**Background**

Integrators build mowers, sprayers and load carriers for single customer sites such as orchards, solar parks and embankments. They need a bare, remote-controlled, electric rubber-tracked robot chassis on which to mount their own equipment. Each build differs, so they want free space on top, plain fixings, and units they can reach and replace without us.

**Goals**
- Carry 300 kg on level ground.
- 3.6 kW of drive power at 72 V. Run 3 hours at an average of half that power.
- Travel at 2.5 to 4 km/h, so that the operator can walk behind.
- Climb 25 degrees empty, and hold there with the power off.
- Turn on the spot fully laden, on grass and firm soil.
- Fixings for the integrator's deck that also serve for lifting the empty machine.
- One person sets the track tension with hand tools. A stone caught in a track must not break anything.
- A stop button on the machine that works without software. Loss of the radio link also stops it.

**Constraints**
- At most 2,100 mm long and 1,150 mm wide, for site gates and trailers.
- At most 550 mm high before the integrator's equipment goes on.
- At least 75 mm of ground clearance between the tracks.
- At most 650 kg empty, for the trailer.
- Outdoor use in rain and mud, cleaned with a hose.
- Charged from the customers' 72 V chargers, 25 A, which can be set for any common battery type.
- 60 machines a year, at a works cost of up to EUR 7,500 each.
- We are a general machine builder with sheet metal, welding, machining, painting and assembly. Foundries, moulders, forges, extruders, spring makers, rubber converters and board assemblers supply us.

## Design

**What the site asks of the machine**

1. **Loads.** The mass estimate is 510 kg. Adding up the pieces gives up to 570 kg, so I calculate with 570 kg empty and 870 kg laden.
   - Climbing 25 degrees with 10% rolling resistance takes 570 × 9.81 × (sin 25° + 0.1 cos 25°) = 2.9 kN.
   - A laden side weighs 870 × 9.81 / 2 = 4.3 kN, and one roller may carry all of it.

**Fitting the energy between two tracks**

2. **Lead-acid, not lithium.** Six 12 V, 120 Ah blocks in series hold 72 × 120 = 8.6 kWh. Half power draws about 1.8 / 0.86 = 2.1 kW, or 6.3 kWh in 3 hours. Lithium would be lighter, but costs much more, and the mass limit leaves room for 216 kg of lead.

3. **Three abreast, two rows.** The pack is 526 mm wide, in a hull 638 mm clear.
   - Two abreast in three rows adds 449 mm of length, which passes 2,100 mm.
   - Blocks turned crosswise, two abreast, add 290 mm of width and reach about 1,300 mm.
   - Two layers end at 156 + 480 = 636 mm, above the height limit.

**Pulling, turning and holding**

4. **Worm drives with lengthwise motors.** Two motors in line with the sprockets would need 2 × 322 = 644 mm before any gearing, more than the hull. A worm turns the corner, so each motor lies ahead of its gearbox.
   - Each 1.8 kW motor gives 10.4 N m at 1,650 rpm. Through 30:1 at 78% that is 240 N m.
   - One sprocket turn lays 13 × 72 = 936 mm of track, an effective radius of 149 mm. The pull is 1.6 kN a side and the speed 55 × 0.936 × 0.06 = 3.1 km/h.
   - A 30:1 worm doesn't hold reliably on a slope, so each motor has a 16 N m spring-applied brake: 480 N m at the sprocket, against 176 N m needed on 25 degrees.

5. **End rollers 9 mm higher.** On hard ground the machine then stands on the middle three of five rollers a side. At a friction of 0.7 a laden turn takes about 250 N m a side, of which 0.1 × 4.3 kN × 0.149 m = 64 N m is rolling resistance. With all five loaded equally it would take about 400 N m, far above the rated torque.

6. **Sprocket between two bearings.** UCP207 pillow blocks stand 70 mm either side of the track's centre. The greatest load, 9.45 kN, bends the 35 mm shaft with 9.45 × 140 / 4 = 331 N m. An overhung sprocket would double that. With 480 N m of torque, the section through the keyseat sees about 140 MPa, under half of C45's yield point. Fatigue there has yet to be worked out.

7. **The gearbox hangs on the shaft.** Its spigot stands 1.5 mm clear of the plate and its feet 4 mm clear of the sole, and four rubber bushes take its torque: 480 / (4 × 0.065) = 1.85 kN each. Bolted up rigidly, it would be a third support fighting the two blocks.

**Keeping the track on**

8. **A bought endless track,** 180 × 72 × 55. A mould of our own makes no sense for 120 tracks a year.

9. **Screw tensioner with a caged spring.** An M20 screw moves the idler fork through 65 mm. A grease cylinder would need seals and a grease gun.
   - The spring (wire 14, outside 76, 8 coils) has a rate of about 205 N/mm. Held 31 mm short of its free length, it stands still up to 6.4 kN, about twice the peak track pull, which is what the idler sees in reverse.
   - A caught stone pushes the idler back 15 mm at 9.4 kN, which frees 30 mm of track.
   - The screw lies 45 mm above the idler's axis, where a spanner reaches it. That offset tips the fork, so guide bars stand above the cheeks at the rear and below them at the front.

10. **Rollers that drop out.** Axle flats lie in open slots, whose closed ends carry the load. The bolts keep the axles there and share the side load. Sealed 6204 bearings sit behind greased lip seals in rollers and idlers alike.

**A frame that lets mud through**

11. **Box-section rails,** 80 × 40 × 3, two a side. The cross tubes end under the inner rails. Plates about 90 mm above the track's guide horns carry the outer rails; a cross tube carried through would leave about 25 mm. The idler's load presses each rail with 4.7 kN / 666 mm² = 7 MPa, before bending.

12. **Deck pads.** Four pads, each with two M12 threads, lie on a 593 × 520 mm rectangle. Each carries 736 N of a centred payload, and the same threads take lifting eyes.

**Electrics and their sealing**

13. **Controllers back to back between the motors.** The two cases take 153 mm of the 244 mm between the motors' frames. They are sawn from one finned extrusion, since 120 a year don't pay for a die-casting tool. Foam gaskets, screw glands and membrane vents seal them.

14. **Cables.** Battery cable is 16 mm², behind a 125 A fuse for a 116 A peak. A conduit under the tray leads to the isolator and charging socket at the front. The motors' leads end in taped joints or plugs, so a controller changes, together with its braking resistor, without opening it.

15. **Stop loop.** The button breaks the 12 V line that holds the contactor in and frees the bridges and the brakes. It stands on top of the upper end tube, facing the operator. On the controllers, that tube would hide the lower 29 mm of its 40 mm head from behind.

**How 60 a year are made**
- Frame: sawn tube and bar, laser-cut plate, folded sheet, welded in a jig and primed. Bearing pads are drilled and tapped after welding.
- Sprockets and idlers: sand-cast ductile iron with 2 degrees of draft, machined at hub and bore.
- Shafts, axles, rollers, covers and spring seats: turned from bar.
- Bought: tracks, motors, gearboxes, pillow blocks, batteries, switchgear and radio.

**Order of assembly**
1. Weld the frame and forks. Press the bearings and seals into the wheels, and the covers onto their axles.
2. Cage the recoil springs; slide in the forks with their screws run back.
3. Fit the rollers into their hangers and bolt them.
4. Press the rubber bushes into the gearbox plates. Build each drive on the bench, lower it in, shim and bolt the blocks, and tighten the gearbox bolts last.
5. Lever on the tracks and tension them.
6. Fit the controllers, switchgear and button, then the batteries. The main fuse goes in last.

For service, each drive lifts out whole once the track is off, the motor's leads are parted, and the block studs and gearbox bolts are out.

**Check against the brief**
- Payload 300 kg: met by calculation. With a side balanced on one roller, an inner rail alone sees at most 2.13 kN × 785 mm / 13,300 mm³ = 126 of S235's 235 MPa, and the roller's two 6204 bearings bear 13 kN against 4.3 kN. Test on the first machine.
- 3.6 kW at 72 V: met, 2 × 1.8 kW.
- 3 hours: 73% of nominal capacity; to be tested.
- Speed: met, 3.1 km/h.
- Climb 25 degrees: met, 3.2 kN at rated torque against 2.9 kN; from rest, 310 N m at peak current against 214 N m a side.
- Hold with power off: met by calculation, 480 against 176 N m a side.
- Laden turn: not met by calculation, and to be tested. On hard ground at a friction of 0.7 it takes 250 N m against 240 rated, which the peak torque covers for a short turn. At 1.0 it takes 330 N m, and where soil gives way and loads the end rollers too, up to 400 N m at 0.7 and (400 − 64) / 0.7 + 64 = 544 N m at 1.0, which lugs in grass can reach. A worm starting from rest passes only about 310 N m at peak current. Before release, the motors and controllers must therefore give at least 544 / 310 = 1.8 times their present peak torque until the worm turns, and 544 / 480 = 1.13 times from then on. Whether their magnets and bridges stand that current, and the gearboxes that torque, has to be worked out with the suppliers, and it may mean larger, dearer units. The model doesn't have them yet: its drives have their present peak torque.
- Deck and lifting points: four pads fitted; the lift is to be tested.
- Tension by one person: met, by spanner; even at 6.4 kN the M20 screw takes only about 0.2 × 6.4 × 20 = 26 N m.
- Caught stone: 15 mm of give; to be tested. A stone that needs more blocks the spring, and the load then has to be worked out first.
- Stop button: met, hard-wired, and clear of the upper end tube as seen from behind; reach is to be tested. Radio loss: open until the boards' firmware, which isn't part of this design, is written and tested.
- Length: met, 1,880 mm with the idler fully forward.
- Width: met, 1,008 mm.
- Height: met, 475 mm with the transmitter lying on the batteries.
- Clearance: met, 87 mm under the gearbox soles.
- Mass: met at 510 to 570 kg; weigh the first machine.
- Rain, mud and hose: to be tested, but not as drawn. The battery posts and the stop button's terminals lie bare, and the shelf's switchgear has no sealing grade; all need covers, which aren't in the model yet.
- Charging at 25 A: met, behind a 30 A fuse.
- Works cost: not costed. Quotes and our own hours must be added up against EUR 7,500 before release, with any larger drives.

Still open: the outer bearing pads stand 5 mm outside the tracks and can be knocked, so they need guards. The machine can't be towed with its brakes closed; the buyer must say whether lifting it away will do. Track pretension adds to the idler's load, so the recoil spring may give slightly at peak pull in reverse. At the 544 N m of a laden turn it does give, at 2 × 544 / 0.149 = 7.3 kN, so it needs more preload.

design.py (build123d, millimetres) builds the pieces and their assembly, and ends with product, the parts list, where each made piece names the folder of its shop programs. Its other words: bodies: what moves as one, the first standing still; joins: how the copies of a body hold; joints: a tree, each at 0 in the pose drawn; stops: copies that meet at the end of a range; couples: gears, screws, belts and cables; rolls: how it runs on the floor; springs: their two ends; cables: drawn only; order: each copy with the way it comes from, and how far; show: about six seconds of the product at work; along: threaded on before the wire is fixed; carries: the load of its use; yearly: how many are made in a year; spec: the ratings, loads, sizes and flows of such a product; drives: what moves each axis; tools: tool points with their payload; tolerances: datums, sizes and fits that matter, by piece. Part 1 of 4:

FILE: design.py
"""Rubber tracked robot chassis: two tracks, two brushless worm drives and six batteries on a welded frame.

x runs to the right, y forward from the sprocket axis, z up from the floor.
"""

import functools
import math

from build123d import *


SIDES = (-1, 1)
ON_BASE = (Align.CENTER, Align.CENTER, Align.MIN)
UNDER = (Align.CENTER, Align.CENTER, Align.MAX)
RIGHT, LEFT, FORE, AFT, UP, DOWN = (1, 0, 0), (-1, 0, 0), (0, 1, 0), (0, -1, 0), (0, 0, 1), (0, 0, -1)

# Running gear
GAUGE = 818
TRACK_X = GAUGE / 2
AXLE_Z = 200  # sprockets and idlers above the floor
TRACK_W, PITCH, LINKS = 180, 72, 55  # rubber track 180 x 72 x 55
TRACK_T = 40  # from the running face to the top of a lug
CORD = 12  # from the running face to the steel cords
TRACK_SECTION = [(55, -CORD), (TRACK_W / 2, -8), (TRACK_W / 2, 2), (50, 8)]  # one half, about the cords
LUG = [(19, 21), (41, 21), (81, -6), (81, -23), (39, -1), (38, -22), (19, -22)]  # hooked top of a lug
LUG_DRAFT, LUG_ROOT, SIPE, SIPE_PITCH, SIPES = 12, -3, 1.4, 8.8, 6
WINDOW_W, WINDOW_L = 24, 38
WINDOW_SKIN, SKIN_CUT, SKIN_BULGE = (3.5, 2), 0.8, 13  # height and thickness of the skin over a window; its cross cut; its height over a tooth
CORE_PAD = (28, 28, 9.5)  # the rubber over a core, between two windows
HORN_X, HORN_H, HORN_ROOT, HORN_TIP = 22, 24, (18, 34), (8, 12)  # guide horns
FIRST_WINDOW = {-1: 54, 1: 27}  # along the top run of the left and the right track
TEETH, WHEEL_R, TIP_R = 13, 137, 156
TOOTH_ROOT, TOOTH_TIP, TOOTH_FILLET = 29, 14, 4
RIM_W, RIM_R, WEB_T, WEB_FILLET, DRAFT = 22, 116, 14, 4, 2  # both cast wheels
SPOKES, SPOKE_W, SPOKE_R, SPOKE_FILLET = 6, 28, (46, 108), 9
HUB_D = 68
ROLLER_D, ROLLER_L, ROLLER_TREAD, ROLLER_WAIST, ROLLER_EDGE = 120, 96, 15, 62, 2
ROLLER_Y = [240 + 260 * k for k in range(5)]
SQUEEZE = 0.5  # a roller sinks so far into the rubber
ROLLER_Z = TRACK_T + ROLLER_D / 2 - SQUEEZE
TOP_ROLLER_Y, TOP_ROLLER_Z = ROLLER_Y[2], AXLE_Z + WHEEL_R - ROLLER_D / 2 + SQUEEZE
ROLLER_HUB_L, IDLER_HUB_L = 104, 70
BEARING = (20, 47, 14)  # sealed ball bearing 6204-2RS: bore, outside, width
WHEEL_SEAL, BEARING_DEEP = (30, 47, 7), 8  # a lip seal, packed with grease, lies in front of each bearing
SEAT_D, JOURNAL_D, AXLE_D, LEAD_IN = 46.98, 19.99, 25, 0.5
CLIP_GROOVE_D, CLIP_GROOVE_W, CLIP_T = 49.5, 1.85, 1.75  # DIN 472 47 x 1.75
CLIP_PLAY = 0.3  # the axle's shoulders space the bearings and the circlips stand clear, so that no clamp force passes through the balls
COVER_D, COVER_OUT, COVER_GAP, COVER_BORE = 56, 4, 1, 19.96  # it ends so far beyond the hub, and is pressed onto the axle
COVER_NOSE, COVER_LEAD = (26, 1), 1.3  # the nose bears on the inner ring alone; the seal's lip rides up the lead-in
AXLE_THREAD, AXLE_THREAD_L, AXLE_DRILL, AXLE_DRILL_L = 10, 23, 8.5, 28
AXLE_FLATS, SLOT_W, SLOT_FLARE = 16, 16.4, (10, 3)  # the flats lie in open slots, whose ends carry the load
AXLE_SHORT, STACK_PLAY = 0.5, 0.2  # at each end: the axle ends under the washer, and the wheel slips in between its two plates
THICK_WASHER = (10.5, 28, 4)  # DIN 6340 M10

# Sprocket shaft
SHAFT_BORE, SHAFT_D, COLLAR_D, COLLAR_L = 35, 34.98, 42, 6
KEY_W, KEY_H, KEY_L, KEY_SEAT, KEY_WAY = 10, 8, 63, 5, 3.3  # DIN 6885 A 10 x 8 x 63
SHAFT_CLIP, SHAFT_GROOVE_W = (33, 1.5, 5.6, 3.9, 2.5, 5), 1.6  # DIN 471 35: groove, thickness, lug, back, plier hole, gap
SHAFT_WASHER, SHAFT_PLAY = (SHAFT_BORE, 45, 2.5), 0.3  # DIN 988
BLOCK_H, BLOCK_L, BLOCK_W, BLOCK_FOOT, BLOCK_BOLTS = 47.6, 167, 48, 18, 127  # pillow block UCP207
BLOCK_R, BLOCK_BODY, BLOCK_SEAT, BLOCK_RING_W = 45.4, 28, 72, 20
BLOCK_RIM, BLOCK_LONG, BLOCK_SHORT, BLOCK_GRUB_AT, GRUB_TURNS = 46.1, 25.4, 17.5, 18.4, (60, 300)
STUD_D, STUD_L = 14, 55
SHIM_T, SHIM_SLOT = 1, 16  # shims of 0 to 2, and the slots in the feet, set the shaft square to the track

# Worm gearbox NMRV090, about its output axis
GEARBOX_X = 208
BOX_W, BOX_HALF, BOX_TOP, BOX_CORE = 130, 103, 135, 76
BOX_FACE, BOX_HUB, BOX_SPIGOT_D, BOX_SPIGOT_L, BOX_CIRCLE = 67, 70, 110, 2.5, 130
FOOT_X, FOOT_Y, FOOT_Z, FOOT_HOLE, FOOT_L = 50, 70, (-70, 102), 13, 50
WORM_Z, WORM_R, WORM_WHEEL_R, WORM_RATIO = 90, 22, 75, 30  # ratio
DRUM_R, SUMP_R, WORM_TUBE_R, BREATHER_Y = 84, 78, 36, 60
WORM_BEARINGS = {"tail": ((30, 62, 16), -90), "input": ((40, 68, 19), 72)}  # taper roller bearings: size and place
HUB_BEARING, HUB_BEARING_X, HUB_SEAL, WORM_SEAL = (60, 95, 18), 38, (60, 85, 8), (40, 60, 8)
SEAL_LIP, WORM_FLOAT = 0.5, 0.15  # a lip's grip on its shaft, and the end float of the worm
FLANGE_Y, FLANGE_D, FLANGE_T, FLANGE_CIRCLE, FLANGE_SPIGOT = 129.5, 160, 10, 130, 110  # IEC B14
FLANGE_STUD_L, FLANGE_STUD_IN = 35, 17  # studs and nuts, since no bolt goes in between housing and flange

# The gearbox hangs on the shaft, which only the two pillow blocks carry; four rubber bushes take its torque into the plate
MOUNT_GAP = 4  # to the plate and to the sole
BUSH_CORE, BUSH_SHELL, BUSH_HOLE = (12, 17, 22), (22.6, 25.04, 14), 25  # bore, outside, length; the M10 bolts have 1 mm of play all round, and are tightened last
PLATE_HOLE = 66  # round the end of the shaft

# Brushless brake motor, from its flange face
MOTOR_SHAFT_D, MOTOR_SHAFT_L, MOTOR_KEY = 24, 50, 8
FRAME_Z, FRAME_D, FRAME_BORE, FIN_R = (36, 225), 146, 132, 86
MOTOR_LUGS = [(a * 76, b * 44) for a in SIDES for b in SIDES]
STACK_Z, STATOR_BORE, ROTOR_D, SLOTS, POLES, END_TURNS = (85, 165), 80, 78.6, 12, 8, 22
MOTOR_BEARING, MOTOR_BEARING_Z = (25, 52, 15), (10, 221)  # ball bearings 6205
HALL_SENSOR, HALL_GAP = (4, 4, 6), 1.5  # body; air gap to the sensor magnet
SENSOR_MAGNET_D, SENSOR_MAGNET_T = 60, 6  # ring on the rotor's shaft
REAR_SHIELD_L, BRAKE_D, BRAKE_Z, FAN_Z = 16, 127, (249, 281), 300
COWL_D, COWL_END = 190, 322
TERMINAL_Z, TERMINAL_W, TERMINAL_L, TERMINAL_SEAT, TERMINAL_TOP, LID_T, GLAND_Y = 215, 104, 116, 96, 122, 10, 109
TERMINAL_BOARD_X, TERMINAL_BOARD_L, LEAD_HOLE_Z, BRAKE_LEAD_R = (18, 30), 64, TERMINAL_Z - 20, 56

# Frame
WALL, TUBE_R = 3, 5
THIN, PLATE, THICK = 3, 6, 10  # sheet and plate
VENT = 6
RAIL_W, RAIL_H, RAIL_OFFSET, RAIL_END = 40, 80, 70, 1545
CROSS_W, CROSS_H, CROSS_Y = 40, 60, [y + 130 for y in ROLLER_Y[:4]]
SOLE_Z = AXLE_Z - BOX_HALF - MOUNT_GAP
RAIL_Z = SOLE_Z + CROSS_H
RAIL_TOP, RAIL_MID = RAIL_Z + RAIL_H, RAIL_Z + RAIL_H / 2
RAIL_GAP = 2 * RAIL_OFFSET - RAIL_W
HULL_X = TRACK_X - RAIL_OFFSET - RAIL_W / 2  # inner face of an inner rail
PAD_W, PAD_T, PAD_L = 50, 15, 168
POST_Y, POST_L = BLOCK_H + SHIM_T + PAD_T, PAD_L - 2 * THIN
RAIL_START = POST_Y + RAIL_H
RAIL_L = RAIL_END - RAIL_START
CROSS_L = 2 * (HULL_X + RAIL_W - THIN)  # the cross tubes end under the inner rails, clear of the guide horns
CAP_INSET = 1
PLATE_X = GEARBOX_X - BOX_FACE - MOUNT_GAP - THICK  # inner face of a gearbox plate
PLATE_KNEE = 20  # above the axle, where the plate's front edge turns down to the cross tube
END_TUBE, END_TUBE_Y = 40, -BOX_HALF + 21
END_TUBE_Z = (AXLE_Z - BOX_HALF + 21, AXLE_Z + BOX_TOP - 21)
HANGER_FOOT, HANGER_R, M10_CLEAR = 90, 22, 11
HANGER_X = ROLLER_HUB_L / 2 + COVER_OUT + STACK_PLAY  # each pair is welded while bolted to a setting axle
SHORT_REACH = TOP_ROLLER_Z - RAIL_TOP
END_ROLLER_Z = RAIL_Z - SHORT_REACH  # the first and last roller lie 9 higher, so that on hard ground it turns on the middle three
DECK_Z = RAIL_Z + THIN
PAYLOAD = 300  # kg
DECK_PAD_W, DECK_PAD_L, DECK_PAD_T, DECK_BOLT, DECK_BOLT_SPAN = 45, 110, 20, 12, 76  # for the posts of the buyer's deck, or for lifting eyes
CONDUIT_D, CONDUIT_WALL, CONDUIT_HOLE, CONDUIT_Y = 24, 1.5, 25, (600, 1430)  # under the tray, for the leads of the front panel
CONDUIT_BUSH = (19, 10, 3)  # bore, plug, rim

# Tensioner, from the idler's axis
TAKE_UP = (-50, 15)  # back to fit the track; forward only as far as the track has stretched
CHEEK_X, CHEEK_H, CHEEK_NOSE = IDLER_HUB_L / 2 + COVER_OUT + STACK_PLAY, 40, 25
FORK_REACH, FORK_BACK_T = 210, 20
FORK_REAR = -FORK_REACH - FORK_BACK_T
GUIDE, GUIDE_L, GUIDE_PLAY = 10, 100, 0.5  # square bars on the rails, welded against a setting block; the open ways shed mud, and are greased with a brush
GUIDES = [(1, -210), (1, -20), (-1, -20)]  # above or below the cheek, and the middle of the bar
KEEPER_AT, KEEPER_D, KEEPER_WALL, KEEPER_TAPER, KEEPER_SLOT = 13, 5, 1, 1, 0.6  # spring pin ISO 8752
JACK_UP, EAR_R = 45, 25  # the screw lies above the rails, where a spanner swings 35 degrees under the track
JACK_D, JACK_PITCH, JACK_L, JACK_POINT, JACK_RELIEF = 20, 2.5, 105, 1.8, (16.4, 6)
JACK_HEX, JACK_HEX_L, LOCK_NUT_L = 30, 20, 18
JACK_Y = FORK_REAR + TAKE_UP[0] - LOCK_NUT_L - JACK_HEX_L  # where the hexagon bears on the recoil rod
PILOT_D, PILOT_L, PILOT_SOCKET = 16, 24, (17, 26)  # the wide socket lets the fork seat in its guides without bending the screw
PILOT_GROOVE_D, PILOT_GROOVE_W, PILOT_SCREW_AT, PILOT_SCREW_L = 12, 9, 12, 12
# The caged spring stands still up to 6.4 kN; beyond that the idler gives way, by 15 mm at 9.4 kN, which lets a 30 mm stone pass
RECOIL, SPRING_WIRE, SPRING_D, SPRING_COILS, SPRING_FREE, SPRING_L = 15, 14, 76, 8, 221, 190
SPRING_SEAT_T, SPRING_SPIGOT, SPRING_SEAT_BORE = 8, (46, 16), 30.4
ROD_HEAD, ROD_D, ROD_TAIL, ROD_THREAD_L = (40, 20), 30, 55, 58  # the tail is long enough to draw the free spring together
THRUST_T, THRUST_R, THRUST_HOLE, TIE_NOTCH_R = 15, 40, 21, 44
THRUST_Z = -ROD_HEAD[1] - 2 * SPRING_SEAT_T - SPRING_L  # along the rod: the thrust plate's front face, the rod's shoulder and its end
ROD_SHOULDER, ROD_END = THRUST_Z + RECOIL, THRUST_Z - THRUST_T - ROD_TAIL
RAIL_FLAT = (RAIL_Z + TUBE_R - AXLE_Z, RAIL_TOP - TUBE_R - AXLE_Z)  # the flat of a rail's side

# Batteries 6-EVF-120, 12 V 120 Ah
CELL_W, CELL_L, CELL_H, CELL_GAP, ROW_GAP = 174, 407, 240, 2, 42
PACK_Y = 594
ROW_Y = [PACK_Y + CELL_L / 2 + k * (CELL_L + ROW_GAP) for k in range(2)]
COLUMN_X = [k * (CELL_W + CELL_GAP) for k in (-1, 0, 1)]
POST_AT, POST_Z, NOTCH = (-52, 179), 228, (60, 50, 18)
LEDGE_Z, LEDGE_T, LEDGE_OUT, ROPE_W, ROPE_DROP, ROPE_D = 184, 14, 18, 84, 100, 5
LUG_T, LUG_BARREL, LUG_KNEE, LUG_RISE = 2, 20, 15, 60  # cable lug SC16-8
LUG_WASHER = (8.1, 14.8, 2)  # DIN 127 B, pressed flat
LUG_SLEEVE = (8.9, 11, 22)
VALVE_COVER, SEAM = (40, 370), 0.8
PACK_TOP = DECK_Z + CELL_H
TRAY_W, TRAY_L, TRAY_H, TRAY_R, TRAY_RELIEF = 536, 866, 38, 3, 4  # outside
TRAY_Y = sum(ROW_Y) / 2
SPACER_H, SPACER_L, SPACER_WALL = 20, 500, 2
STRAP_W, STRAP_T, STRAP_L, TIE_X, TIE_L = 30, 8, 630, 295, 280
STRAP_CAMBER = 2  # degrees: its middle meets the pack first; drawn down flat, at 450 N in each rod, it presses each battery with 300 N
STRIP_L, STRIP_T, STRIP_SQUEEZE = 520, 3, 0.3  # rubber under each strap
STRAP_Z = PACK_TOP + STRIP_T - STRIP_SQUEEZE
TIE_LUG_W, TIE_LUG_Z, TIE_TOP = 40, 190, 450
REMOTE_AT, REMOTE_W, REMOTE_L, REMOTE_H, STICK_X, STICK_Y = (-142, 810), 180, 128, 42, 47, 32

# Controllers and receiver box
SHELF_W, SHELF_Y, M5_CLEAR = 220, (60, 535), 5.5
SKIN, PORT_D, PORT_BOSS, PORT_SLIT, PORT_CLEAR = 1.5, 2.8, 8.4, 1.4, 4
CASE_T, CASE_H, CASE_L, CASE_Y = 75, 145, 290, 17
CASE_BASE, CASE_WALL, CASE_SIDE, CASE_R = 6, 3, 4.5, 8
FIN_H, FIN_T, FIN_PITCH = 3, 1.8, 5
CASE_PORTS = [(x, s * 62) for x in (9, 66) for s in SIDES]
CASE_Z = DECK_Z + CASE_H / 2
CASE_FOOT, CASE_BOLT_OUT, CASE_BOLT_SPAN = 26, 16, 120
GASKET_T, GASKET_GAP, GASKET_PAD, GASKET_HOLE = 3, 2, 10, 3.5  # closed-cell EPDM under each end plate, squeezed by a third
ROOF_RIB, ROOF_THREAD_L, ROOF_DRILL = (7, 7), 7, (2.5, 8.5)  # the M3 holes in the roof end blind in inner ribs
WEB_Y, WEB_H = (CASE_Y - 45, CASE_Y + CASE_L + GASKET_GAP + CASE_FOOT), 142
BOARD_T, SLOT_PLAY, SLOT_RIB = 2, 0.3, (2, 4)
DRIVER_L, DRIVER_W, DRIVER_AT = 260, 128, 135
SPREADER_W, SPREADER_T, SPREADER_L, SPREADER_AT, PAD_THERMAL = 50, 10, 110, 82, 0.5  # under the transistors
SPREADER_SCREWS, DRIVER_SCREWS = [(0, -22), (0, 22)], [(a * 19, b * 50) for a in SIDES for b in SIDES]
DRIVER_X = CASE_BASE + SPREADER_T + PAD_THERMAL
# The leads are threaded through their glands and bolted on while the board stands 50 mm out of its case; each ends outside in a plug or a lug
POWER_LEADS = {"U": -44, "B-": -22, "V": 0, "B+": 22, "W": 44}  # across the board
SIGNAL_LEADS = {"hall": -44, "command": -22, "brake": 22, "dump": 44}  # the vent lies between them
DRIVER_PLUGS = {**{name: (118, y) for name, y in POWER_LEADS.items()}, "hall": (-118, -33), "command": (-118, 11), "brake": (-118, 33), "dump": (-36, 50)}
POWER_ROW, SIGNAL_ROW, GROMMET_HOLE = 33, 56, 12
GLAND_HOLE, GLAND_H, GLAND_THREAD_L, GLAND_BORE, GLAND_NUT = 12.2, 21, 7, 7, (18, 5)  # M12 x 1.5
PLUG_SIZE, JOINT_SIZE = (18, 13, 36), (14, 44)  # in-line plugs, and the taped joints of the phase leads
RECEIVER_W, RECEIVER_H, RECEIVER_L, RECEIVER_WALL, RECEIVER_X, RECEIVER_Y = 100, 40, 120, 2, 15, 173
RECEIVER_PORTS = [(s * 44, y) for s in SIDES for y in (6.5, 33)]
RECEIVER_FLANGE, RECEIVER_SCREW_X, RECEIVER_SCREW_Z, M3_CLEAR = 9, 55, (30, 110), 3.4
ANTENNA_AT = (35, 24)
MIXER_L, MIXER_W, MIXER_Y, MIXER_ROW = 119.5, 95, 13, 25
MIXER_PLUGS, PLUG_MOUTH = {"right": (30, -31.5), "supply": (30, -10.5), "stop": (30, 10.5), "left": (30, 31.5)}, 9.5  # across the box
RADIO_AT, RADIO_SIZE = (-34, 28), (40, 21, 7)  # on the mixer board
CASE_TOP = DECK_Z + CASE_H
BUTTON_X, BUTTON_Y, BUTTON_Z = 0, END_TUBE_Y - END_TUBE / 2, END_TUBE_Z[1] + END_TUBE / 2  # its bracket stands on the upper end tube, in the operator's view
BUTTON_UP, BUTTON_HOLE, BUTTON_TRAVEL = 24, 22.3, 5  # 22 mm emergency stop
BRACKET_W, BRACKET_H, BRACKET_FOOT, BRACKET_SCREWS = 36, 42, 34, (15, 28)
SWITCHGEAR = {"Fuse holder": (50, 505), "Charge fuse holder": (50, 455), "Contactor": (-50, 450), "Minus post": (-50, 505), "Precharge resistor": (-40, 402), "Control fuse holder": (40, 402)}
PANEL_W, PANEL_Z, PANEL_Y = 210, (RAIL_Z + 2 * TUBE_R, 285), TRAY_Y + TRAY_L / 2 + END_TUBE  # on the front tube, for what is used daily
PANEL_GEAR = {"Isolator": (-52, 245), "Charging socket": (52, 245)}
GEAR_SCREW_SPAN, GEAR_FOOT = {"Contactor": 76, "Isolator": 76, "Fuse holder": 96, "Minus post": 50, "Precharge resistor": 62, "Control fuse holder": 46, "Charge fuse holder": 72, "Charging socket": 76}, 6
DUMP_Y, DUMP_BODY, DUMP_SPAN, DUMP_FOOT = (225, 300), (180, 60, 30), 198, 2  # braking resistors, across the underside of the shelf

SPROCKET_HUB_L = 2 * (RAIL_OFFSET - BLOCK_LONG)
SHAFT_Z = (GEARBOX_X - BOX_HUB - 10, TRACK_X + TRACK_W / 2)  # both ends, from the middle of the chassis
COLLAR_Z = GEARBOX_X + BOX_HUB
SHAFT_CLIP_Z = GEARBOX_X - BOX_HUB - SHAFT_PLAY - SHAFT_WASHER[2]
KEY_Z = (GEARBOX_X - 35, GEARBOX_X + 35, TRACK_X)


def polar(r, degrees):
    return r * math.cos(math.radians(degrees)), r * math.sin(math.radians(degrees))


def at(origin, z_dir=UP, x_dir=None):
    """The place whose z axis points along z_dir."""
    return Location(Plane(origin, x_dir or (FORE if abs(z_dir[0]) > 0.5 else RIGHT), z_dir))


def roller_z(k):
    return END_ROLLER_Z if k in (0, len(ROLLER_Y) - 1) else ROLLER_Z


def track_course(idler_y):
    """The cords' line, forward along the top run: (length, change of heading) for each straight and each wheel."""
    wheels = [(0, AXLE_Z, WHEEL_R), (idler_y, AXLE_Z, WHEEL_R), *[(ROLLER_Y[k], roller_z(k), ROLLER_D / 2 - SQUEEZE) for k in (4, 3, 1, 0)]]
    runs = []
    for (y0, z0, r0), (y1, z1, r1) in zip(wheels, wheels[1:] + wheels[:1]):
        span = math.hypot(y1 - y0, z1 - z0)
        runs.append((math.sqrt(span**2 - (r1 - r0) ** 2), math.atan2(z1 - z0, y1 - y0) + math.asin((r1 - r0) / span), r1 + CORD))
    course = []
    for (length, heading, radius), (_, following, _) in zip(runs, runs[1:] + runs[:1]):
        wrap = (heading - following) % math.tau
        course += [(length, 0), (radius * wrap, -wrap)]
    return course


def tensioned_idler():
    """Where the idler stands when the track is taut."""
    y = (LINKS - TEETH) * PITCH / 2
    for _ in range(5):
        y += (LINKS * PITCH - sum(length for length, _ in track_course(y))) / 2
    return y


IDLER_Y = tensioned_idler()


def on_track(distance):
    """The place on the cords' line so far from the top of the sprocket: y along the track, z outward."""
    y, z, heading = 0, AXLE_Z + WHEEL_R + CORD, 0
    for length, turn in track_course(IDLER_Y):
        step = min(max(distance, 0), length)
        bend = turn * step / length
        chord = 2 * step / bend * math.sin(bend / 2) if bend else step
        y, z, heading, distance = y + chord * math.cos(heading + bend / 2), z + chord * math.sin(heading + bend / 2), heading + bend, distance - length
    return Location((0, y, z), (math.degrees(heading), 0, 0))


# ---------------------------------------------------------------- frame


def make_tube(width, height, length, wall=WALL, radius=TUBE_R):
    with BuildPart() as tube:
        with BuildSketch():
            RectangleRounded(width, height, radius)
            RectangleRounded(width - 2 * wall, height - 2 * wall, radius - wall, mode=Mode.SUBTRACT)
        extrude(amount=length / 2, both=True)
    return tube.part


def make_rail():
    return make_tube(RAIL_W, RAIL_H, RAIL_L)


def make_bearing_post():
    return make_tube(RAIL_W, RAIL_H, POST_L)


def make_cross_tube():
    with BuildPart() as tube:
        add(make_rear_cross_tube())
        with BuildSketch(Plane.YZ):
            Circle(CONDUIT_HOLE / 2)
        extrude(amount=CROSS_W, both=True, mode=Mode.SUBTRACT)
    return tube.part


def make_rear_cross_tube():
    return make_tube(CROSS_W, CROSS_H, CROSS_L)


def make_conduit():
    return make_ring(CONDUIT_D - 2 * CONDUIT_WALL, CONDUIT_D, CONDUIT_Y[1] - CONDUIT_Y[0])


def make_rail_tie():
    """Carries the outer rail from the inner one, high above the guide horns; about the idler's axis, notched for the recoil spring."""
    with BuildPart() as tie:
        with BuildSketch():
            with Locations((0, sum(RAIL_FLAT) / 2)):
                Rectangle(RAIL_GAP, RAIL_FLAT[1] - RAIL_FLAT[0])
            with Locations((0, JACK_UP)):
                Circle(TIE_NOTCH_R, mode=Mode.SUBTRACT)
        extrude(amount=THICK)
    return tie.part


def make_deck_pad():
    with BuildPart() as pad:
        Box(DECK_PAD_L, DECK_PAD_W, DECK_PAD_T, align=UNDER)
        with GridLocations(DECK_BOLT_SPAN, 0, 2, 1):
            Hole(DECK_BOLT / 2)  # M12
    return pad.part


def make_row_spacer():
    return make_tube(END_TUBE, SPACER_H, SPACER_L, SPACER_WALL, 2 * SPACER_WALL)


def make_vented_tube(length):
    with BuildPart() as tube:
        add(make_tube(END_TUBE, END_TUBE, length))
        with BuildSketch(Plane.XZ):
            Circle(VENT / 2)  # lets the hot air out as the ends are welded shut
        extrude(amount=END_TUBE, mode=Mode.SUBTRACT)
    return tube.part


def make_end_tube():
    """Both are drilled alike: the upper one carries the stop button's bracket, and the lower one drains through these holes."""
    with BuildPart() as tube:
        add(make_vented_tube(2 * PLATE_X))
        with Locations(*[at((y - END_TUBE_Y, END_TUBE / 2, x), AFT) for x, y in bracket_screws()]):
            Cylinder(1.5, 2 * WALL, align=ON_BASE, mode=Mode.SUBTRACT)  # M3
    return tube.part


def make_front_tube():
    return make_vented_tube(2 * HULL_X)


def make_cap(width, height):
    with BuildPart() as cap:
        with BuildSketch():
            RectangleRounded(width - 2 * CAP_INSET, height - 2 * CAP_INSET, TUBE_R - CAP_INSET)
            with Locations((0, WALL + VENT - height / 2)):
                Circle(VENT / 2, mode=Mode.SUBTRACT)  # vent and drain
        extrude(amount=THIN)
    return cap.part


def make_rail_cap():
    return make_cap(RAIL_W, RAIL_H)


def make_cross_tube_cap():
    return make_cap(CROSS_W, CROSS_H)


def make_bearing_pad():
    with BuildPart() as pad:
        Box(PAD_L, PAD_W, PAD_T, align=UNDER)
        with GridLocations(BLOCK_BOLTS, 0, 2, 1):
            Hole(STUD_D / 2)  # M14, for the foot of a UCP207
    return pad.part


def make_block_shim():
    """Its slots are open, so that it is changed with the nuts just slackened."""
    with BuildPart() as shim:
        with BuildSketch():
            RectangleRounded(BLOCK_L, BLOCK_W, 2)
            with Locations((0, BLOCK_W / 2)), GridLocations(BLOCK_BOLTS, 0, 2, 1):
                SlotCenterToCenter(BLOCK_W, SHIM_SLOT, rotation=90, mode=Mode.SUBTRACT)
        extrude(amount=SHIM_T)
    return shim.part


def make_gearbox_plate():
    """About the output axis: x forward, y up."""
    foot = SOLE_Z - AXLE_Z
    with BuildPart() as plate:
        with BuildSketch():
            Polygon((-BOX_HALF, foot), (RAIL_START, foot), (RAIL_START, foot + CROSS_H), (BOX_HALF, PLATE_KNEE), (BOX_HALF, BOX_TOP), (-BOX_HALF, BOX_TOP), align=None)
            Circle(PLATE_HOLE / 2, mode=Mode.SUBTRACT)
        extrude(amount=THICK)
        with PolarLocations(BOX_CIRCLE / 2, 4, 45):
            Hole(BUSH_HOLE / 2)  # on the bolt circle of the NMRV090's side face
    return plate.part


def make_gearbox_sole():
    """Guards the gearbox from stones, and takes its weight while it is fitted."""
    with BuildPart() as sole:
        with BuildSketch():
            RectangleRounded(GEARBOX_X + BOX_W / 2 - PLATE_X, BOX_HALF + RAIL_START + CROSS_W - TUBE_R, 2, align=(Align.CENTER, Align.MIN))
        extrude(amount=PLATE)
    return sole.part


def sketch_axle_slot(length):
    """Its round end seats the axle, its flanks hold the flats, and its flared mouth opens toward -y."""
    half, (flare_l, flare) = SLOT_W / 2, SLOT_FLARE
    with BuildSketch(mode=Mode.PRIVATE) as slot:
        Circle(BEARING[0] / 2)
        Rectangle(SLOT_W, BEARING[0], align=(Align.CENTER, Align.MIN), mode=Mode.INTERSECT)
        Polygon((-half, 0), (-half, flare_l - length), (-half - flare, -length), (half + flare, -length), (half, flare_l - length), (half, 0), align=None)
    return slot.sketch


def make_hanger(reach):
    """About the roller's axis; the foot is welded to the rail."""
    flank = math.atan2(reach, HANGER_FOOT / 2) - math.acos(HANGER_R / math.hypot(reach, HANGER_FOOT / 2))
    x, y = polar(HANGER_R, math.degrees(flank))
    with BuildPart() as hanger:
        with BuildSketch():
            with BuildLine():
                Polyline((x, y), (HANGER_FOOT / 2, reach), (-HANGER_FOOT / 2, reach), (-x, y))
                ThreePointArc((-x, y), (0, -HANGER_R), (x, y))
            make_face()
            add(sketch_axle_slot(HANGER_R), mode=Mode.SUBTRACT)
        extrude(amount=PLATE)
    return hanger.part


def make_roller_hanger():
    return make_hanger(RAIL_Z - ROLLER_Z)


def make_short_hanger():
    """For the first, the last and the top roller."""
    return make_hanger(SHORT_REACH)


def make_tie_lug():
    with BuildPart() as lug:
        with BuildSketch():
            Circle(TIE_LUG_W / 2)
            Rectangle(HULL_X - TIE_X, TIE_LUG_W, align=(Align.MIN, Align.CENTER))
            Circle(M10_CLEAR / 2, mode=Mode.SUBTRACT)
        extrude(amount=PLATE)
    return lug.part


def make_strap():
    with BuildPart() as strap:
        Box(STRAP_L, STRAP_W, STRAP_T, align=ON_BASE)
        with GridLocations(2 * TIE_X, 0, 2, 1):
            Hole(M10_CLEAR / 2)
    return strap.part


def sketch_flange(thickness, radius, height):
    """A flange's section: the bend begins at the origin and turns from +x up to +y."""
    with BuildSketch(mode=Mode.PRIVATE) as flange:
        with Locations((0, radius + thickness)):
            Circle(radius + thickness)
            Circle(radius, mode=Mode.SUBTRACT)
            Rectangle(height, height, align=(Align.MIN, Align.MAX), mode=Mode.INTERSECT)
        with Locations((radius, radius + thickness)):
            Rectangle(thickness, height - radius - thickness, align=Align.MIN)
    return flange.sketch


def make_battery_tray():
    floor_w, floor_l = TRAY_W - 2 * (TRAY_R + THIN), TRAY_L - 2 * (TRAY_R + THIN)
    with BuildPart() as tray:
        with BuildSketch():
            Rectangle(floor_w, floor_l - 2 * TRAY_RELIEF)  # the open corners relieve the bends and drain the tray
            Rectangle(floor_w - 2 * TRAY_RELIEF, floor_l)
        extrude(amount=THIN)
        for turn, out, length in ((0, floor_w, floor_l), (90, floor_l, floor_w), (180, floor_w, floor_l), (270, floor_l, floor_w)):
            extrude(Rot(0, 0, turn) * Pos(out / 2, 0, 0) * (Plane.XZ * sketch_flange(THIN, TRAY_R, TRAY_H)), length / 2 - TRAY_RELIEF, both=True)
    return tray.part


def gear_screws(gear=SWITCHGEAR):
    return [(x + s * GEAR_SCREW_SPAN[name] / 2, y) for name, (x, y) in gear.items() for s in SIDES]


def dump_screws():
    return [(s * DUMP_SPAN / 2, y) for y in DUMP_Y for s in SIDES]


def make_front_panel():
    """x across the chassis, y up from the floor."""
    with BuildPart() as panel:
        with BuildSketch():
            with Locations((0, sum(PANEL_Z) / 2)):
                RectangleRounded(PANEL_W, PANEL_Z[1] - PANEL_Z[0], 10)
            with Locations(*gear_screws(PANEL_GEAR)):
                Circle(M5_CLEAR / 2, mode=Mode.SUBTRACT)
        extrude(amount=THIN)
    return panel.part


def make_shelf():
    with BuildPart() as shelf:
        with BuildSketch():
            with Locations((0, sum(SHELF_Y) / 2)):
                RectangleRounded(SHELF_W, SHELF_Y[1] - SHELF_Y[0], 10)
            with Locations(*gear_screws(), *dump_screws()):
                Circle(M5_CLEAR / 2, mode=Mode.SUBTRACT)
        extrude(amount=THIN)
    return shelf.part


def case_bolts():
    out = GASKET_GAP + CASE_BOLT_OUT
    return [(y, CASE_Z + s * CASE_BOLT_SPAN / 2) for y in (CASE_Y - out, CASE_Y + CASE_L + out) for s in SIDES]


def make_controller_web():
    """x forward, y up: the two controllers are bolted to it back to back."""
    with BuildPart() as web:
        with BuildSketch() as outline:
            Polygon((WEB_Y[0], DECK_Z), (WEB_Y[1], DECK_Z), (WEB_Y[1], DECK_Z + WEB_H), (CASE_Y - GASKET_GAP - CASE_FOOT, DECK_Z + WEB_H), (WEB_Y[0], CASE_Z), align=None)
            fillet(outline.vertices(), 3)
            with Locations(*case_bolts()):
                Circle(M5_CLEAR / 2, mode=Mode.SUBTRACT)
        extrude(amount=THIN)
    return web.part


# ---------------------------------------------------------------- tensioner


def make_guide_bar():
    with BuildPart() as bar:
        Box(GUIDE, GUIDE, GUIDE_L)
    return bar.part


def sketch_ear(width, bottom, top, radius):
    """A plate between two heights about the idler's axis, that rises to a round ear about the tension screw."""
    rise = JACK_UP - top
    x, y = polar(radius, math.degrees(math.acos(radius / math.hypot(rise, width / 2)) - math.atan2(rise, width / 2)))
    with BuildSketch(mode=Mode.PRIVATE) as plate:
        with BuildLine():
            Polyline((x, JACK_UP + y), (width / 2, top), (width / 2, bottom), (-width / 2, bottom), (-width / 2, top), (-x, JACK_UP + y))
            ThreePointArc((-x, JACK_UP + y), (0, JACK_UP + radius), (x, JACK_UP + y))
        make_face()
    return plate.sketch


def make_thrust_plate():
    """Takes the recoil spring, between the two rails."""
    with BuildPart() as plate:
        with BuildSketch():
            add(sketch_ear(RAIL_GAP, *RAIL_FLAT, THRUST_R))
            with Locations((0, JACK_UP)):
                Circle(THRUST_HOLE / 2, mode=Mode.SUBTRACT)
        extrude(amount=THRUST_T, dir=UP)
    return plate.part


def make_fork_back():
    """Stands between the cheeks; its fillet welds lie on the inside, clear of the guides, and are left as laid."""
    with BuildPart() as back:
        with BuildSketch():
            add(sketch_ear(2 * CHEEK_X, -CHEEK_H / 2, CHEEK_H / 2, EAR_R))
            with Locations((0, JACK_UP)):
                Circle(JACK_D / 2, mode=Mode.SUBTRACT)  # M20
        extrude(amount=FORK_BACK_T, dir=UP)
    return back.part


def sketch_fork_cheek():
    """About the idler's axis, x forward: the track draws the axle into the end of the slot."""
    with BuildSketch(mode=Mode.PRIVATE) as cheek:
        with Locations((CHEEK_NOSE, 0)):
            Rectangle(CHEEK_NOSE - FORK_REAR + THICK, CHEEK_H, align=(Align.MAX, Align.CENTER))
        chamfer(cheek.vertices(), 3)  # leads into the guides
        add(sketch_axle_slot(CHEEK_NOSE), rotation=90, mode=Mode.SUBTRACT)
    return cheek.sketch


def make_fork_cheek():
    with BuildPart() as cheek:
        extrude(sketch_fork_cheek(), THICK, dir=UP)
        with Locations(at((KEEPER_AT, 0, THICK / 2), FORE)):
            Hole(KEEPER_D / 2)
    return cheek.part


def make_recoil_rod():
    """The tension screw bears on its head at z = 0; its shoulder meets the thrust plate before the spring is solid."""
    (head_d, head_l), (socket_d, socket_l), tail = ROD_HEAD, PILOT_SOCKET, JACK_D / 2
    with BuildPart() as rod:
        add(make_turned([
            (0, -socket_l), (socket_d / 2, -socket_l), (socket_d / 2, -2 * LEAD_IN), (socket_d / 2 + 2 * LEAD_IN, 0), (head_d / 2, 0), (head_d / 2, -head_l), (ROD_D / 2, -head_l),
            (ROD_D / 2, ROD_SHOULDER + LEAD_IN), (ROD_D / 2 - LEAD_IN, ROD_SHOULDER), (tail, ROD_SHOULDER), (tail, ROD_END + JACK_POINT), (tail - JACK_POINT, ROD_END), (0, ROD_END)]))  # M20
        with Locations(at((0, 0, -PILOT_SCREW_AT), FORE)):
            Cylinder(4, head_d, align=ON_BASE, mode=Mode.SUBTRACT)  # M8
    return rod.part


def make_spring_seat():
    bore, (spigot_d, spigot_l) = SPRING_SEAT_BORE / 2, SPRING_SPIGOT
    spigot, top = spigot_d / 2, SPRING_SEAT_T + spigot_l
    return make_turned([(bore + 2 * LEAD_IN, 0), (SPRING_D / 2, 0), (SPRING_D / 2, SPRING_SEAT_T), (spigot, SPRING_SEAT_T), (spigot, top - 2), (spigot - 2, top), (bore + LEAD_IN, top), (bore, top - LEAD_IN), (bore, 2 * LEAD_IN)])


def make_recoil_spring():
    return make_ring(SPRING_D - 2 * SPRING_WIRE, SPRING_D, SPRING_L)


def make_tension_screw():
    """The hexagon bears on the recoil rod at z = 0; the thread points along z."""
    with BuildPart() as screw:
        with Locations((0, 0, -PILOT_L)):
            Cylinder(PILOT_D / 2, PILOT_L, align=ON_BASE)
        with Locations((0, 0, JACK_HEX_L)):
            Cylinder(JACK_RELIEF[0] / 2, JACK_RELIEF[1], align=ON_BASE)
        with Locations((0, 0, JACK_HEX_L + JACK_RELIEF[1])):
            Cylinder(JACK_D / 2, JACK_L - JACK_RELIEF[1], align=ON_BASE)  # M20
        chamfer(screw.edges().sort_by(Axis.Z)[-1], JACK_POINT)
        chamfer(screw.edges().sort_by(Axis.Z)[0], LEAD_IN)
        with BuildSketch():
            RegularPolygon(JACK_HEX / 2, 6, major_radius=False)
        extrude(amount=JACK_HEX_L)
        with BuildSketch(Plane.XY.offset(-PILOT_SCREW_AT)):  # a set screw stands in this groove, so that the screw draws the fork back too
            Circle(PILOT_D)
            Circle(PILOT_GROOVE_D / 2, mode=Mode.SUBTRACT)
        extrude(amount=PILOT_GROOVE_W / 2, both=True, mode=Mode.SUBTRACT)
    return screw.part


# ---------------------------------------------------------------- wheels and shafts


def make_turned(outline, mirrored=False):
    """A piece turned about z from its (radius, z) outline; a mirrored outline is the half above z = 0."""
    with BuildPart(mode=Mode.PRIVATE) as piece:
        with BuildSketch(Plane.XZ):
            Polygon(*outline, *[(r, -z) for r, z in reversed(outline) if mirrored], align=None)
        revolve(axis=Axis.Z)
    return piece.part


def bearing_span(hub_length):
    """From the middle of a hub to the inner face of a bearing."""
    return hub_length / 2 - BEARING_DEEP - BEARING[2]


def bearing_bore(length):
    """Half of the through bore for two 6204 and their seals, with a circlip behind each: from the middle outward."""
    clip = bearing_span(length) - CLIP_PLAY - CLIP_T
    seat, groove = SEAT_D / 2, CLIP_GROOVE_D / 2
    return [(seat, clip), (groove, clip), (groove, clip + CLIP_GROOVE_W), (seat, clip + CLIP_GROOVE_W), (seat, length / 2 - 2 * LEAD_IN), (seat + 2 * LEAD_IN, length / 2)]


def make_roller():
    r, face, flank, waist, e = ROLLER_D / 2, ROLLER_L / 2, ROLLER_L / 2 - ROLLER_TREAD, ROLLER_WAIST / 2, ROLLER_EDGE
    with BuildPart() as roller:  # two treads that straddle the guide horns
        add(make_turned([*bearing_bore(ROLLER_HUB_L), (waist, ROLLER_HUB_L / 2), (waist, face), (r - e, face), (r, face - e), (r, flank + e), (r - e, flank), (waist + e, flank), (waist, flank - e)], mirrored=True))
    return roller.part


def axle_ends(hub_length, plate):
    """From the middle of an axle to where its flats begin, and to its end; plate is the thickness that it lies in."""
    cover = hub_length / 2 + COVER_OUT
    return cover - AXLE_SHORT, cover + STACK_PLAY + plate - AXLE_SHORT


def make_axle(hub_length, plate):
    """The flats face along x."""
    flats, end = axle_ends(hub_length, plate)
    with BuildPart() as axle:
        Cylinder(JOURNAL_D / 2, 2 * end)
        chamfer(axle.edges().filter_by(GeomType.CIRCLE), LEAD_IN)
        Cylinder(AXLE_D / 2, 2 * bearing_span(hub_length))
        with Locations(*[(a * (AXLE_FLATS + AXLE_D) / 2, 0, b * end) for a in SIDES for b in SIDES]):
            Box(AXLE_D, AXLE_D, 2 * (end - flats), mode=Mode.SUBTRACT)
    return axle.part


def make_roller_axle():
    _, end = axle_ends(ROLLER_HUB_L, PLATE)
    with BuildPart() as axle:
        add(make_axle(ROLLER_HUB_L, PLATE))
        with Locations(at((0, 0, end), DOWN), at((0, 0, -end), UP)):
            Cylinder(AXLE_THREAD / 2, AXLE_THREAD_L, align=ON_BASE, mode=Mode.SUBTRACT)  # M10
            Cylinder(AXLE_DRILL / 2, AXLE_DRILL_L, align=ON_BASE, mode=Mode.SUBTRACT)
    return axle.part


def make_idler_axle():
    return make_axle(IDLER_HUB_L, THICK)


def make_bearing_cover():
    """From the hub's face: its nose holds the inner ring, the seal runs on its boss, and its rim keeps stones off the seal."""
    bore, boss, rim, nose = COVER_BORE / 2, WHEEL_SEAL[0] / 2, COVER_D / 2, COVER_NOSE[0] / 2
    step = COVER_NOSE[1] - BEARING_DEEP
    return make_turned([
        (bore + LEAD_IN, -BEARING_DEEP), (nose, -BEARING_DEEP), (nose, step), (boss - COVER_LEAD, step), (boss, step + COVER_LEAD), (boss, COVER_GAP), (rim, COVER_GAP),
        (rim, COVER_OUT - LEAD_IN), (rim - LEAD_IN, COVER_OUT), (bore, COVER_OUT), (bore, LEAD_IN - BEARING_DEEP)])


def make_cast_wheel(radius, hub_length):
    """Hub, spokes and rim as cast, with draft from the parting at z = 0."""
    lean = math.tan(math.radians(DRAFT))
    hub, web, rim, end = HUB_D / 2, WEB_T / 2, RIM_W / 2, hub_length / 2
    with BuildPart() as wheel:
        with BuildSketch(Plane.XZ) as section:
            Polygon((0, 0), (radius, 0), (radius - rim * lean, rim), (RIM_R + rim * lean, rim), (RIM_R, web), (hub, web), (hub - (end - web) * lean, end), (0, end), align=None)
            fillet([v for v in section.vertices() if abs(v.Y - web) < 0.01], WEB_FILLET)
        revolve(axis=Axis.Z)
        with BuildSketch() as windows:
            Circle(SPOKE_R[1])
            Circle(SPOKE_R[0], mode=Mode.SUBTRACT)
            with PolarLocations(0, SPOKES):
                Rectangle(radius, SPOKE_W, align=(Align.MIN, Align.CENTER), mode=Mode.SUBTRACT)
            fillet(windows.vertices(), SPOKE_FILLET)
        extrude(amount=rim, taper=-DRAFT, mode=Mode.SUBTRACT)
        mirror(about=Plane.XY)
    return wheel.part


def make_sprocket_casting(hub_length):
    half = 180 / TEETH
    root = half - math.degrees(math.asin(TOOTH_ROOT / 2 / WHEEL_R))
    tip = half - math.degrees(math.asin(TOOTH_TIP / 2 / TIP_R))
    a, b = Vector(polar(WHEEL_R, root)), Vector(polar(TIP_R, tip))
    mouth = a + (b - a) * 1.5
    with BuildPart() as gap:
        with BuildSketch() as flat:
            with BuildLine():
                Polyline((a.X, a.Y), (mouth.X, mouth.Y), (mouth.X, -mouth.Y), (a.X, -a.Y))
                ThreePointArc((a.X, -a.Y), (WHEEL_R, 0), (a.X, a.Y))
            make_face()
            fillet(flat.vertices().group_by(Axis.X)[0], TOOTH_FILLET)
        extrude(amount=RIM_W, dir=UP, taper=-DRAFT)
        mirror(about=Plane.XY)
    with BuildPart() as sprocket:
        add(make_cast_wheel(TIP_R, hub_length))
        with PolarLocations(0, TEETH, half):
            add(gap.part, mode=Mode.SUBTRACT)
    return sprocket.part


def make_sprocket():
    with BuildPart() as sprocket:
        add(make_sprocket_casting(SPROCKET_HUB_L))
        bore, end = SHAFT_BORE / 2, SPROCKET_HUB_L / 2
        add(make_turned([(0, end), (bore + 2 * LEAD_IN, end), (bore, end - 2 * LEAD_IN)], mirrored=True), mode=Mode.SUBTRACT)
        Box(bore + KEY_WAY, KEY_W, SPROCKET_HUB_L, align=(Align.MIN, Align.CENTER, Align.CENTER), mode=Mode.SUBTRACT)
    return sprocket.part


def make_idler():
    with BuildPart() as idler:
        add(make_cast_wheel(WHEEL_R, IDLER_HUB_L))
        add(make_turned([(0, IDLER_HUB_L / 2), *reversed(bearing_bore(IDLER_HUB_L))], mirrored=True), mode=Mode.SUBTRACT)
    return idler.part


def make_sprocket_shaft():
    """z is the distance from the middle of the chassis; the keys face +x."""
    with BuildPart() as shaft:
        with Locations((0, 0, SHAFT_Z[0])):
            Cylinder(SHAFT_D / 2, SHAFT_Z[1] - SHAFT_Z[0], align=ON_BASE)
        chamfer(shaft.edges().filter_by(GeomType.CIRCLE), 2 * LEAD_IN)
        with Locations((0, 0, COLLAR_Z)):
            Cylinder(COLLAR_D / 2, COLLAR_L, align=ON_BASE)  # bears on the gearbox's hollow shaft
        with BuildSketch(Plane.XY.offset(SHAFT_CLIP_Z)):
            Circle(SHAFT_D)
            Circle(SHAFT_CLIP[0] / 2, mode=Mode.SUBTRACT)
        extrude(amount=-SHAFT_GROOVE_W, mode=Mode.SUBTRACT)
        with BuildSketch(Plane.YZ.offset(SHAFT_BORE / 2 - KEY_SEAT)):
            with Locations(*[(0, z) for z in KEY_Z]):
                SlotOverall(KEY_L, KEY_W, rotation=90)
        extrude(amount=KEY_H, mode=Mode.SUBTRACT)
    return shaft.part


# ---------------------------------------------------------------- controllers and receiver box


def sketch_ports(ports, middle):
    """Screw ports of an extrusion, each open toward the middle of the case."""
    with BuildSketch(mode=Mode.PRIVATE) as holes:
        for x, y in ports:
            with Locations(Location((x, y), math.degrees(math.atan2(middle[1] - y, middle[0] - x)))):
                Circle(PORT_D / 2)
                Rectangle(0.6 * PORT_BOSS, PORT_SLIT, align=(Align.MIN, Align.CENTER))
    return holes.sketch

def sketch_controller_case():
    """x from the base outward, y across the board."""
    width, height = CASE_T - FIN_H, CASE_H - 2 * FIN_H
    first = FIN_PITCH / 2 - THIN / 2 + FIN_PITCH  # so that the gaps between the fins lie at whole pitches from the web
    with BuildSketch() as section:
        Rectangle(width, height, align=(Align.MIN, Align.CENTER))
        fillet(section.vertices().group_by(Axis.X)[-1], CASE_R)
        with Locations(*[(first + k * FIN_PITCH, 0) for k in range(int((width - CASE_R) / FIN_PITCH) + 1)]):
            SlotOverall(CASE_H, FIN_T, rotation=90)
        with Locations((CASE_T / 2 + CASE_BASE / 2, 0)), GridLocations(0, FIN_PITCH, 1, int((height - 2 * CASE_R) / FIN_PITCH) + 1):
            SlotOverall(CASE_T - CASE_BASE, FIN_T)
        with Locations((CASE_BASE, 0)):
            RectangleRounded(width - CASE_BASE - CASE_WALL, height - 2 * CASE_SIDE, 2, align=(Align.MIN, Align.CENTER), mode=Mode.SUBTRACT)
        with Locations(*CASE_PORTS):
            Circle(PORT_BOSS / 2)
        with Locations((DRIVER_X + BOARD_T / 2, 0)), GridLocations(BOARD_T + 2 * SLOT_PLAY + SLOT_RIB[0], height - 2 * CASE_SIDE, 2, 2):
            RectangleRounded(SLOT_RIB[0], 2 * SLOT_RIB[1], 0.6)  # the board slides between these ribs
        with Locations(*[(x, s * (height - CASE_SIDE - ROOF_RIB[1]) / 2) for x in {x for _, x, _ in case_top_holes()} for s in SIDES]):
            RectangleRounded(ROOF_RIB[0], ROOF_RIB[1] + CASE_SIDE, 2)
        add(sketch_ports(CASE_PORTS, (CASE_T / 2, 0)), mode=Mode.SUBTRACT)
    return section.sketch


def receiver_screws():
    return [(RECEIVER_X - RECEIVER_SCREW_X, RECEIVER_Y + z) for z in RECEIVER_SCREW_Z]


def bracket_screws():
    return [(BUTTON_X, BUTTON_Y + out) for out in BRACKET_SCREWS]


def case_top_holes():
    """M3 holes between the fins, (side, x, z); the left controller lies on its other edge."""
    return [(1 if x < 0 else -1, abs(x) - THIN / 2, y - CASE_Y) for x, y in receiver_screws()]


def make_controller_case():
    with BuildPart() as case:
        extrude(sketch_controller_case(), CASE_L, dir=UP)
        with Locations(*[at((0, y, DRIVER_AT + SPREADER_AT + z), LEFT) for z, y in SPREADER_SCREWS]):
            CounterSinkHole(2.25, 4.5, 2 * CASE_BASE, counter_sink_angle=90)  # ISO 10642 M4
        with Locations(*[at((x, side * CASE_H / 2, z), (0, -side, 0)) for side, x, z in case_top_holes()]):
            Cylinder(1.5, FIN_H + ROOF_THREAD_L, align=ON_BASE, mode=Mode.SUBTRACT)
            Cylinder(ROOF_DRILL[0] / 2, FIN_H + ROOF_DRILL[1], align=ON_BASE, mode=Mode.SUBTRACT)
    return case.part


def sketch_receiver_case():
    with BuildSketch() as section:
        RectangleRounded(RECEIVER_W, RECEIVER_H - 1, 4, align=(Align.CENTER, Align.MIN))
        Rectangle(RECEIVER_W / 2 + RECEIVER_FLANGE, RECEIVER_WALL, align=Align.MIN)  # the flange, on the left of the chassis
        with Locations((RECEIVER_W / 2, 0)):
            Rectangle(RECEIVER_WALL * 2, RECEIVER_WALL * 2, align=(Align.MAX, Align.MIN))
        with Locations((0, RECEIVER_H - 1)), GridLocations(FIN_PITCH, 0, 19, 1):
            Circle(1)  # fine ribs along the top
        with Locations((0, RECEIVER_WALL)):
            RectangleRounded(RECEIVER_W - 2 * RECEIVER_WALL, RECEIVER_H - 1 - 2 * RECEIVER_WALL, 2, align=(Align.CENTER, Align.MIN), mode=Mode.SUBTRACT)
        with Locations(*RECEIVER_PORTS):
            Circle(PORT_BOSS / 2 + 0.2)
        with Locations((0, MIXER_Y + BOARD_T / 2)), GridLocations(RECEIVER_W - 2 * RECEIVER_WALL - 2, BOARD_T + 2 * SLOT_PLAY + SLOT_RIB[0], 2, 2):
            RectangleRounded(SLOT_RIB[1], SLOT_RIB[0], 0.6)
        add(sketch_ports(RECEIVER_PORTS, (0, RECEIVER_H / 2)), mode=Mode.SUBTRACT)
    return section.sketch


def make_receiver_case():
    with BuildPart() as case:
        extrude(sketch_receiver_case(), RECEIVER_L, dir=UP)
        with Locations(*[at((RECEIVER_SCREW_X, 0, z), FORE) for z in RECEIVER_SCREW_Z]):
            Cylinder(M3_CLEAR / 2, RECEIVER_WALL, align=ON_BASE, mode=Mode.SUBTRACT)
    return case.part


# Plates with one bent foot: width, height, corner radius, foot, holes (x, y, d), foot holes (x, z, d)
CASE_END = (CASE_H, CASE_T, CASE_R, CASE_FOOT, [(y, x, PORT_CLEAR) for x, y in CASE_PORTS], [(s * CASE_BOLT_SPAN / 2, CASE_BOLT_OUT, 6) for s in SIDES])
CASE_GLANDS = {**{name: (y, POWER_ROW) for name, y in POWER_LEADS.items()}, **{name: (y, SIGNAL_ROW) for name, y in SIGNAL_LEADS.items()}}
CASE_VENT = (0, SIGNAL_ROW)
CASE_CABLE_END = (*CASE_END[:4], CASE_END[4] + [(*p, GLAND_HOLE) for p in (*CASE_GLANDS.values(), CASE_VENT)], CASE_END[5])
RECEIVER_GLANDS = [(x, MIXER_ROW) for _, x in MIXER_PLUGS.values()]
BUTTON_BRACKET = (BRACKET_W, BRACKET_H, 14, BRACKET_FOOT, [(0, BUTTON_UP, BUTTON_HOLE)], [(0, out, M3_CLEAR) for out in BRACKET_SCREWS], THIN)


def make_footed_plate(width, height, corner, foot, holes, foot_holes, thickness=SKIN):
    """The plate lies on z = 0; its foot stands on y = 0 and points along z, bent at a radius of one thickness."""
    with BuildPart() as plate:
        with BuildSketch() as flat:
            with Locations((0, 2 * thickness)):
                Rectangle(width, height - 2 * thickness, align=(Align.CENTER, Align.MIN))
            fillet(flat.vertices().group_by(Axis.Y)[-1], corner)
            for x, y, d in holes:
                with Locations((x, y)):
                    Circle(d / 2, mode=Mode.SUBTRACT)
        extrude(amount=thickness)
        extrude(Plane((0, 2 * thickness, 0), AFT, LEFT) * sketch_flange(thickness, thickness, foot), width / 2, both=True)
        for x, z, d in foot_holes:
            with Locations(at((x, 0, z), FORE)):
                Cylinder(d / 2, thickness, align=ON_BASE, mode=Mode.SUBTRACT)
    return plate.part


def make_controller_end_plate():
    return make_footed_plate(*CASE_END)


def make_controller_cable_plate():
    return make_footed_plate(*CASE_CABLE_END)


def make_receiver_plate(holes, d):
    with BuildPart() as plate:
        with BuildSketch():
            RectangleRounded(RECEIVER_W, RECEIVER_H, 4, align=(Align.CENTER, Align.MIN))
            with Locations(*RECEIVER_PORTS):
                Circle(PORT_CLEAR / 2, mode=Mode.SUBTRACT)
            with Locations(*holes):
                Circle(d / 2, mode=Mode.SUBTRACT)
        extrude(amount=SKIN)
    return plate.part


def make_receiver_end_plate():
    return make_receiver_plate([ANTENNA_AT], GROMMET_HOLE)


def make_receiver_cable_plate():
    return make_receiver_plate(RECEIVER_GLANDS, GLAND_HOLE)


def make_gasket(outside, inside, middle, ports):
    """A frame about (0, middle), with a pad round each screw."""
    with BuildPart() as gasket:
        with BuildSketch():
            with Locations((0, middle)):
                RectangleRounded(*outside)
                Rectangle(*inside, mode=Mode.SUBTRACT)
            with Locations(*ports):
                RectangleRounded(GASKET_PAD, GASKET_PAD, 4)
                Circle(GASKET_HOLE / 2, mode=Mode.SUBTRACT)
        extrude(amount=GASKET_T)
    return gasket.part


def make_controller_gasket():
    inside = (CASE_H - 2 * (FIN_H + CASE_SIDE), CASE_T - FIN_H - CASE_WALL - CASE_BASE)
    return make_gasket((inside[0] + 10, inside[1] + 10, 5), inside, CASE_BASE + inside[1] / 2, [(y, x) for x, y in CASE_PORTS])


def make_receiver_gasket():
    """Its sides stand in over the ends of the mixer board, and cushion it."""
    return make_gasket((RECEIVER_W, RECEIVER_H - 1, 4), (RECEIVER_W - 10, RECEIVER_H - 9), (RECEIVER_H - 1) / 2, RECEIVER_PORTS)


def make_button_bracket():
    return make_footed_plate(*BUTTON_BRACKET)


def make_heat_spreader():
    with BuildPart() as spreader:
        Box(SPREADER_W, SPREADER_L, SPREADER_T, align=UNDER)
        with Locations(*SPREADER_SCREWS):
            Hole(2)  # M4
        with Locations(*DRIVER_SCREWS):
            Hole(1.5)  # M3
    return spreader.part


def make_driver_board():
    with BuildPart() as board:
        with BuildSketch():
            Rectangle(DRIVER_L, DRIVER_W)
            with Locations((SPREADER_AT, 0)), Locations(*DRIVER_SCREWS):
                Circle(1.6, mode=Mode.SUBTRACT)
        extrude(amount=BOARD_T)
    return board.part


def make_mixer_board():
    with BuildPart() as board:
        Box(MIXER_L, MIXER_W, BOARD_T, align=ON_BASE)
    return board.part


# ---------------------------------------------------------------- standard parts

HEXAGONS = {5: (8, 3.5, 4.7), 8: (13, 5.3, 6.8), 10: (16, 6.4, 8.4), 14: (21, 8.8, 12.8), 20: (30, 12.5, LOCK_NUT_L)}  # across flats, head, nut


def make_hexagon(flats, height):
    with BuildPart() as hexagon:
        with BuildSketch():
            RegularPolygon(flats / 2, 6, major_radius=False)
        extrude(amount=height)
        corner, edge = 0.58 * flats, 0.06 * flats
        add(make_turned([(0, 0), (0.49 * flats, 0), (corner, edge), (corner, height - edge), (0.49 * flats, height), (0, height)]), mode=Mode.INTERSECT)
    return hexagon.part


def make_rod(d, length):
    with BuildPart() as rod:
        Cylinder(d / 2, length, align=UNDER)
        chamfer(rod.edges().sort_by(Axis.Z)[0], min(0.6, 0.12 * d))
    return rod.part


def make_hex_bolt(d, length):
    with BuildPart() as bolt:
        add(make_hexagon(*HEXAGONS[d][:2]))
        add(make_rod(d, length))
    return bolt.part


def make_nut(d):
    with BuildPart() as nut:
        add(make_hexagon(HEXAGONS[d][0], HEXAGONS[d][2]))
        Hole(d / 2)
    return nut.part


def make_nylon_insert_nut(d):
    flats, _, height = HEXAGONS[d]
    with BuildPart() as nut:
        add(make_hexagon(flats, height))
        with Locations((0, 0, height)):
            Cone(0.47 * flats, 0.4 * flats, 0.3 * d, align=ON_BASE)
        Hole(d / 2)
    return nut.part


def make_socket_screw(d, length, head, key, top):
    """head: its (radius, z) outline; the socket is sunk from top."""
    with BuildPart() as screw:
        add(make_rod(d, length))
        if head:
            add(make_turned(head))
        with BuildSketch(Plane.XY.offset(top)):
            RegularPolygon(key / 2, 6, major_radius=False)
        extrude(amount=-0.6 * key, mode=Mode.SUBTRACT)
    return screw.part


def make_cap_screw(d, length, head_d, key):
    return make_socket_screw(d, length, [(0, 0), (head_d / 2, 0), (head_d / 2, 0.9 * d), (head_d / 2 - 0.1 * d, d), (0, d)], key, d)


def make_countersunk_screw(d, length, key):
    return make_socket_screw(d, length, [(0, 0), (0, -0.62 * d), (d / 2, -0.62 * d), (1.12 * d, 0)], key, 0)
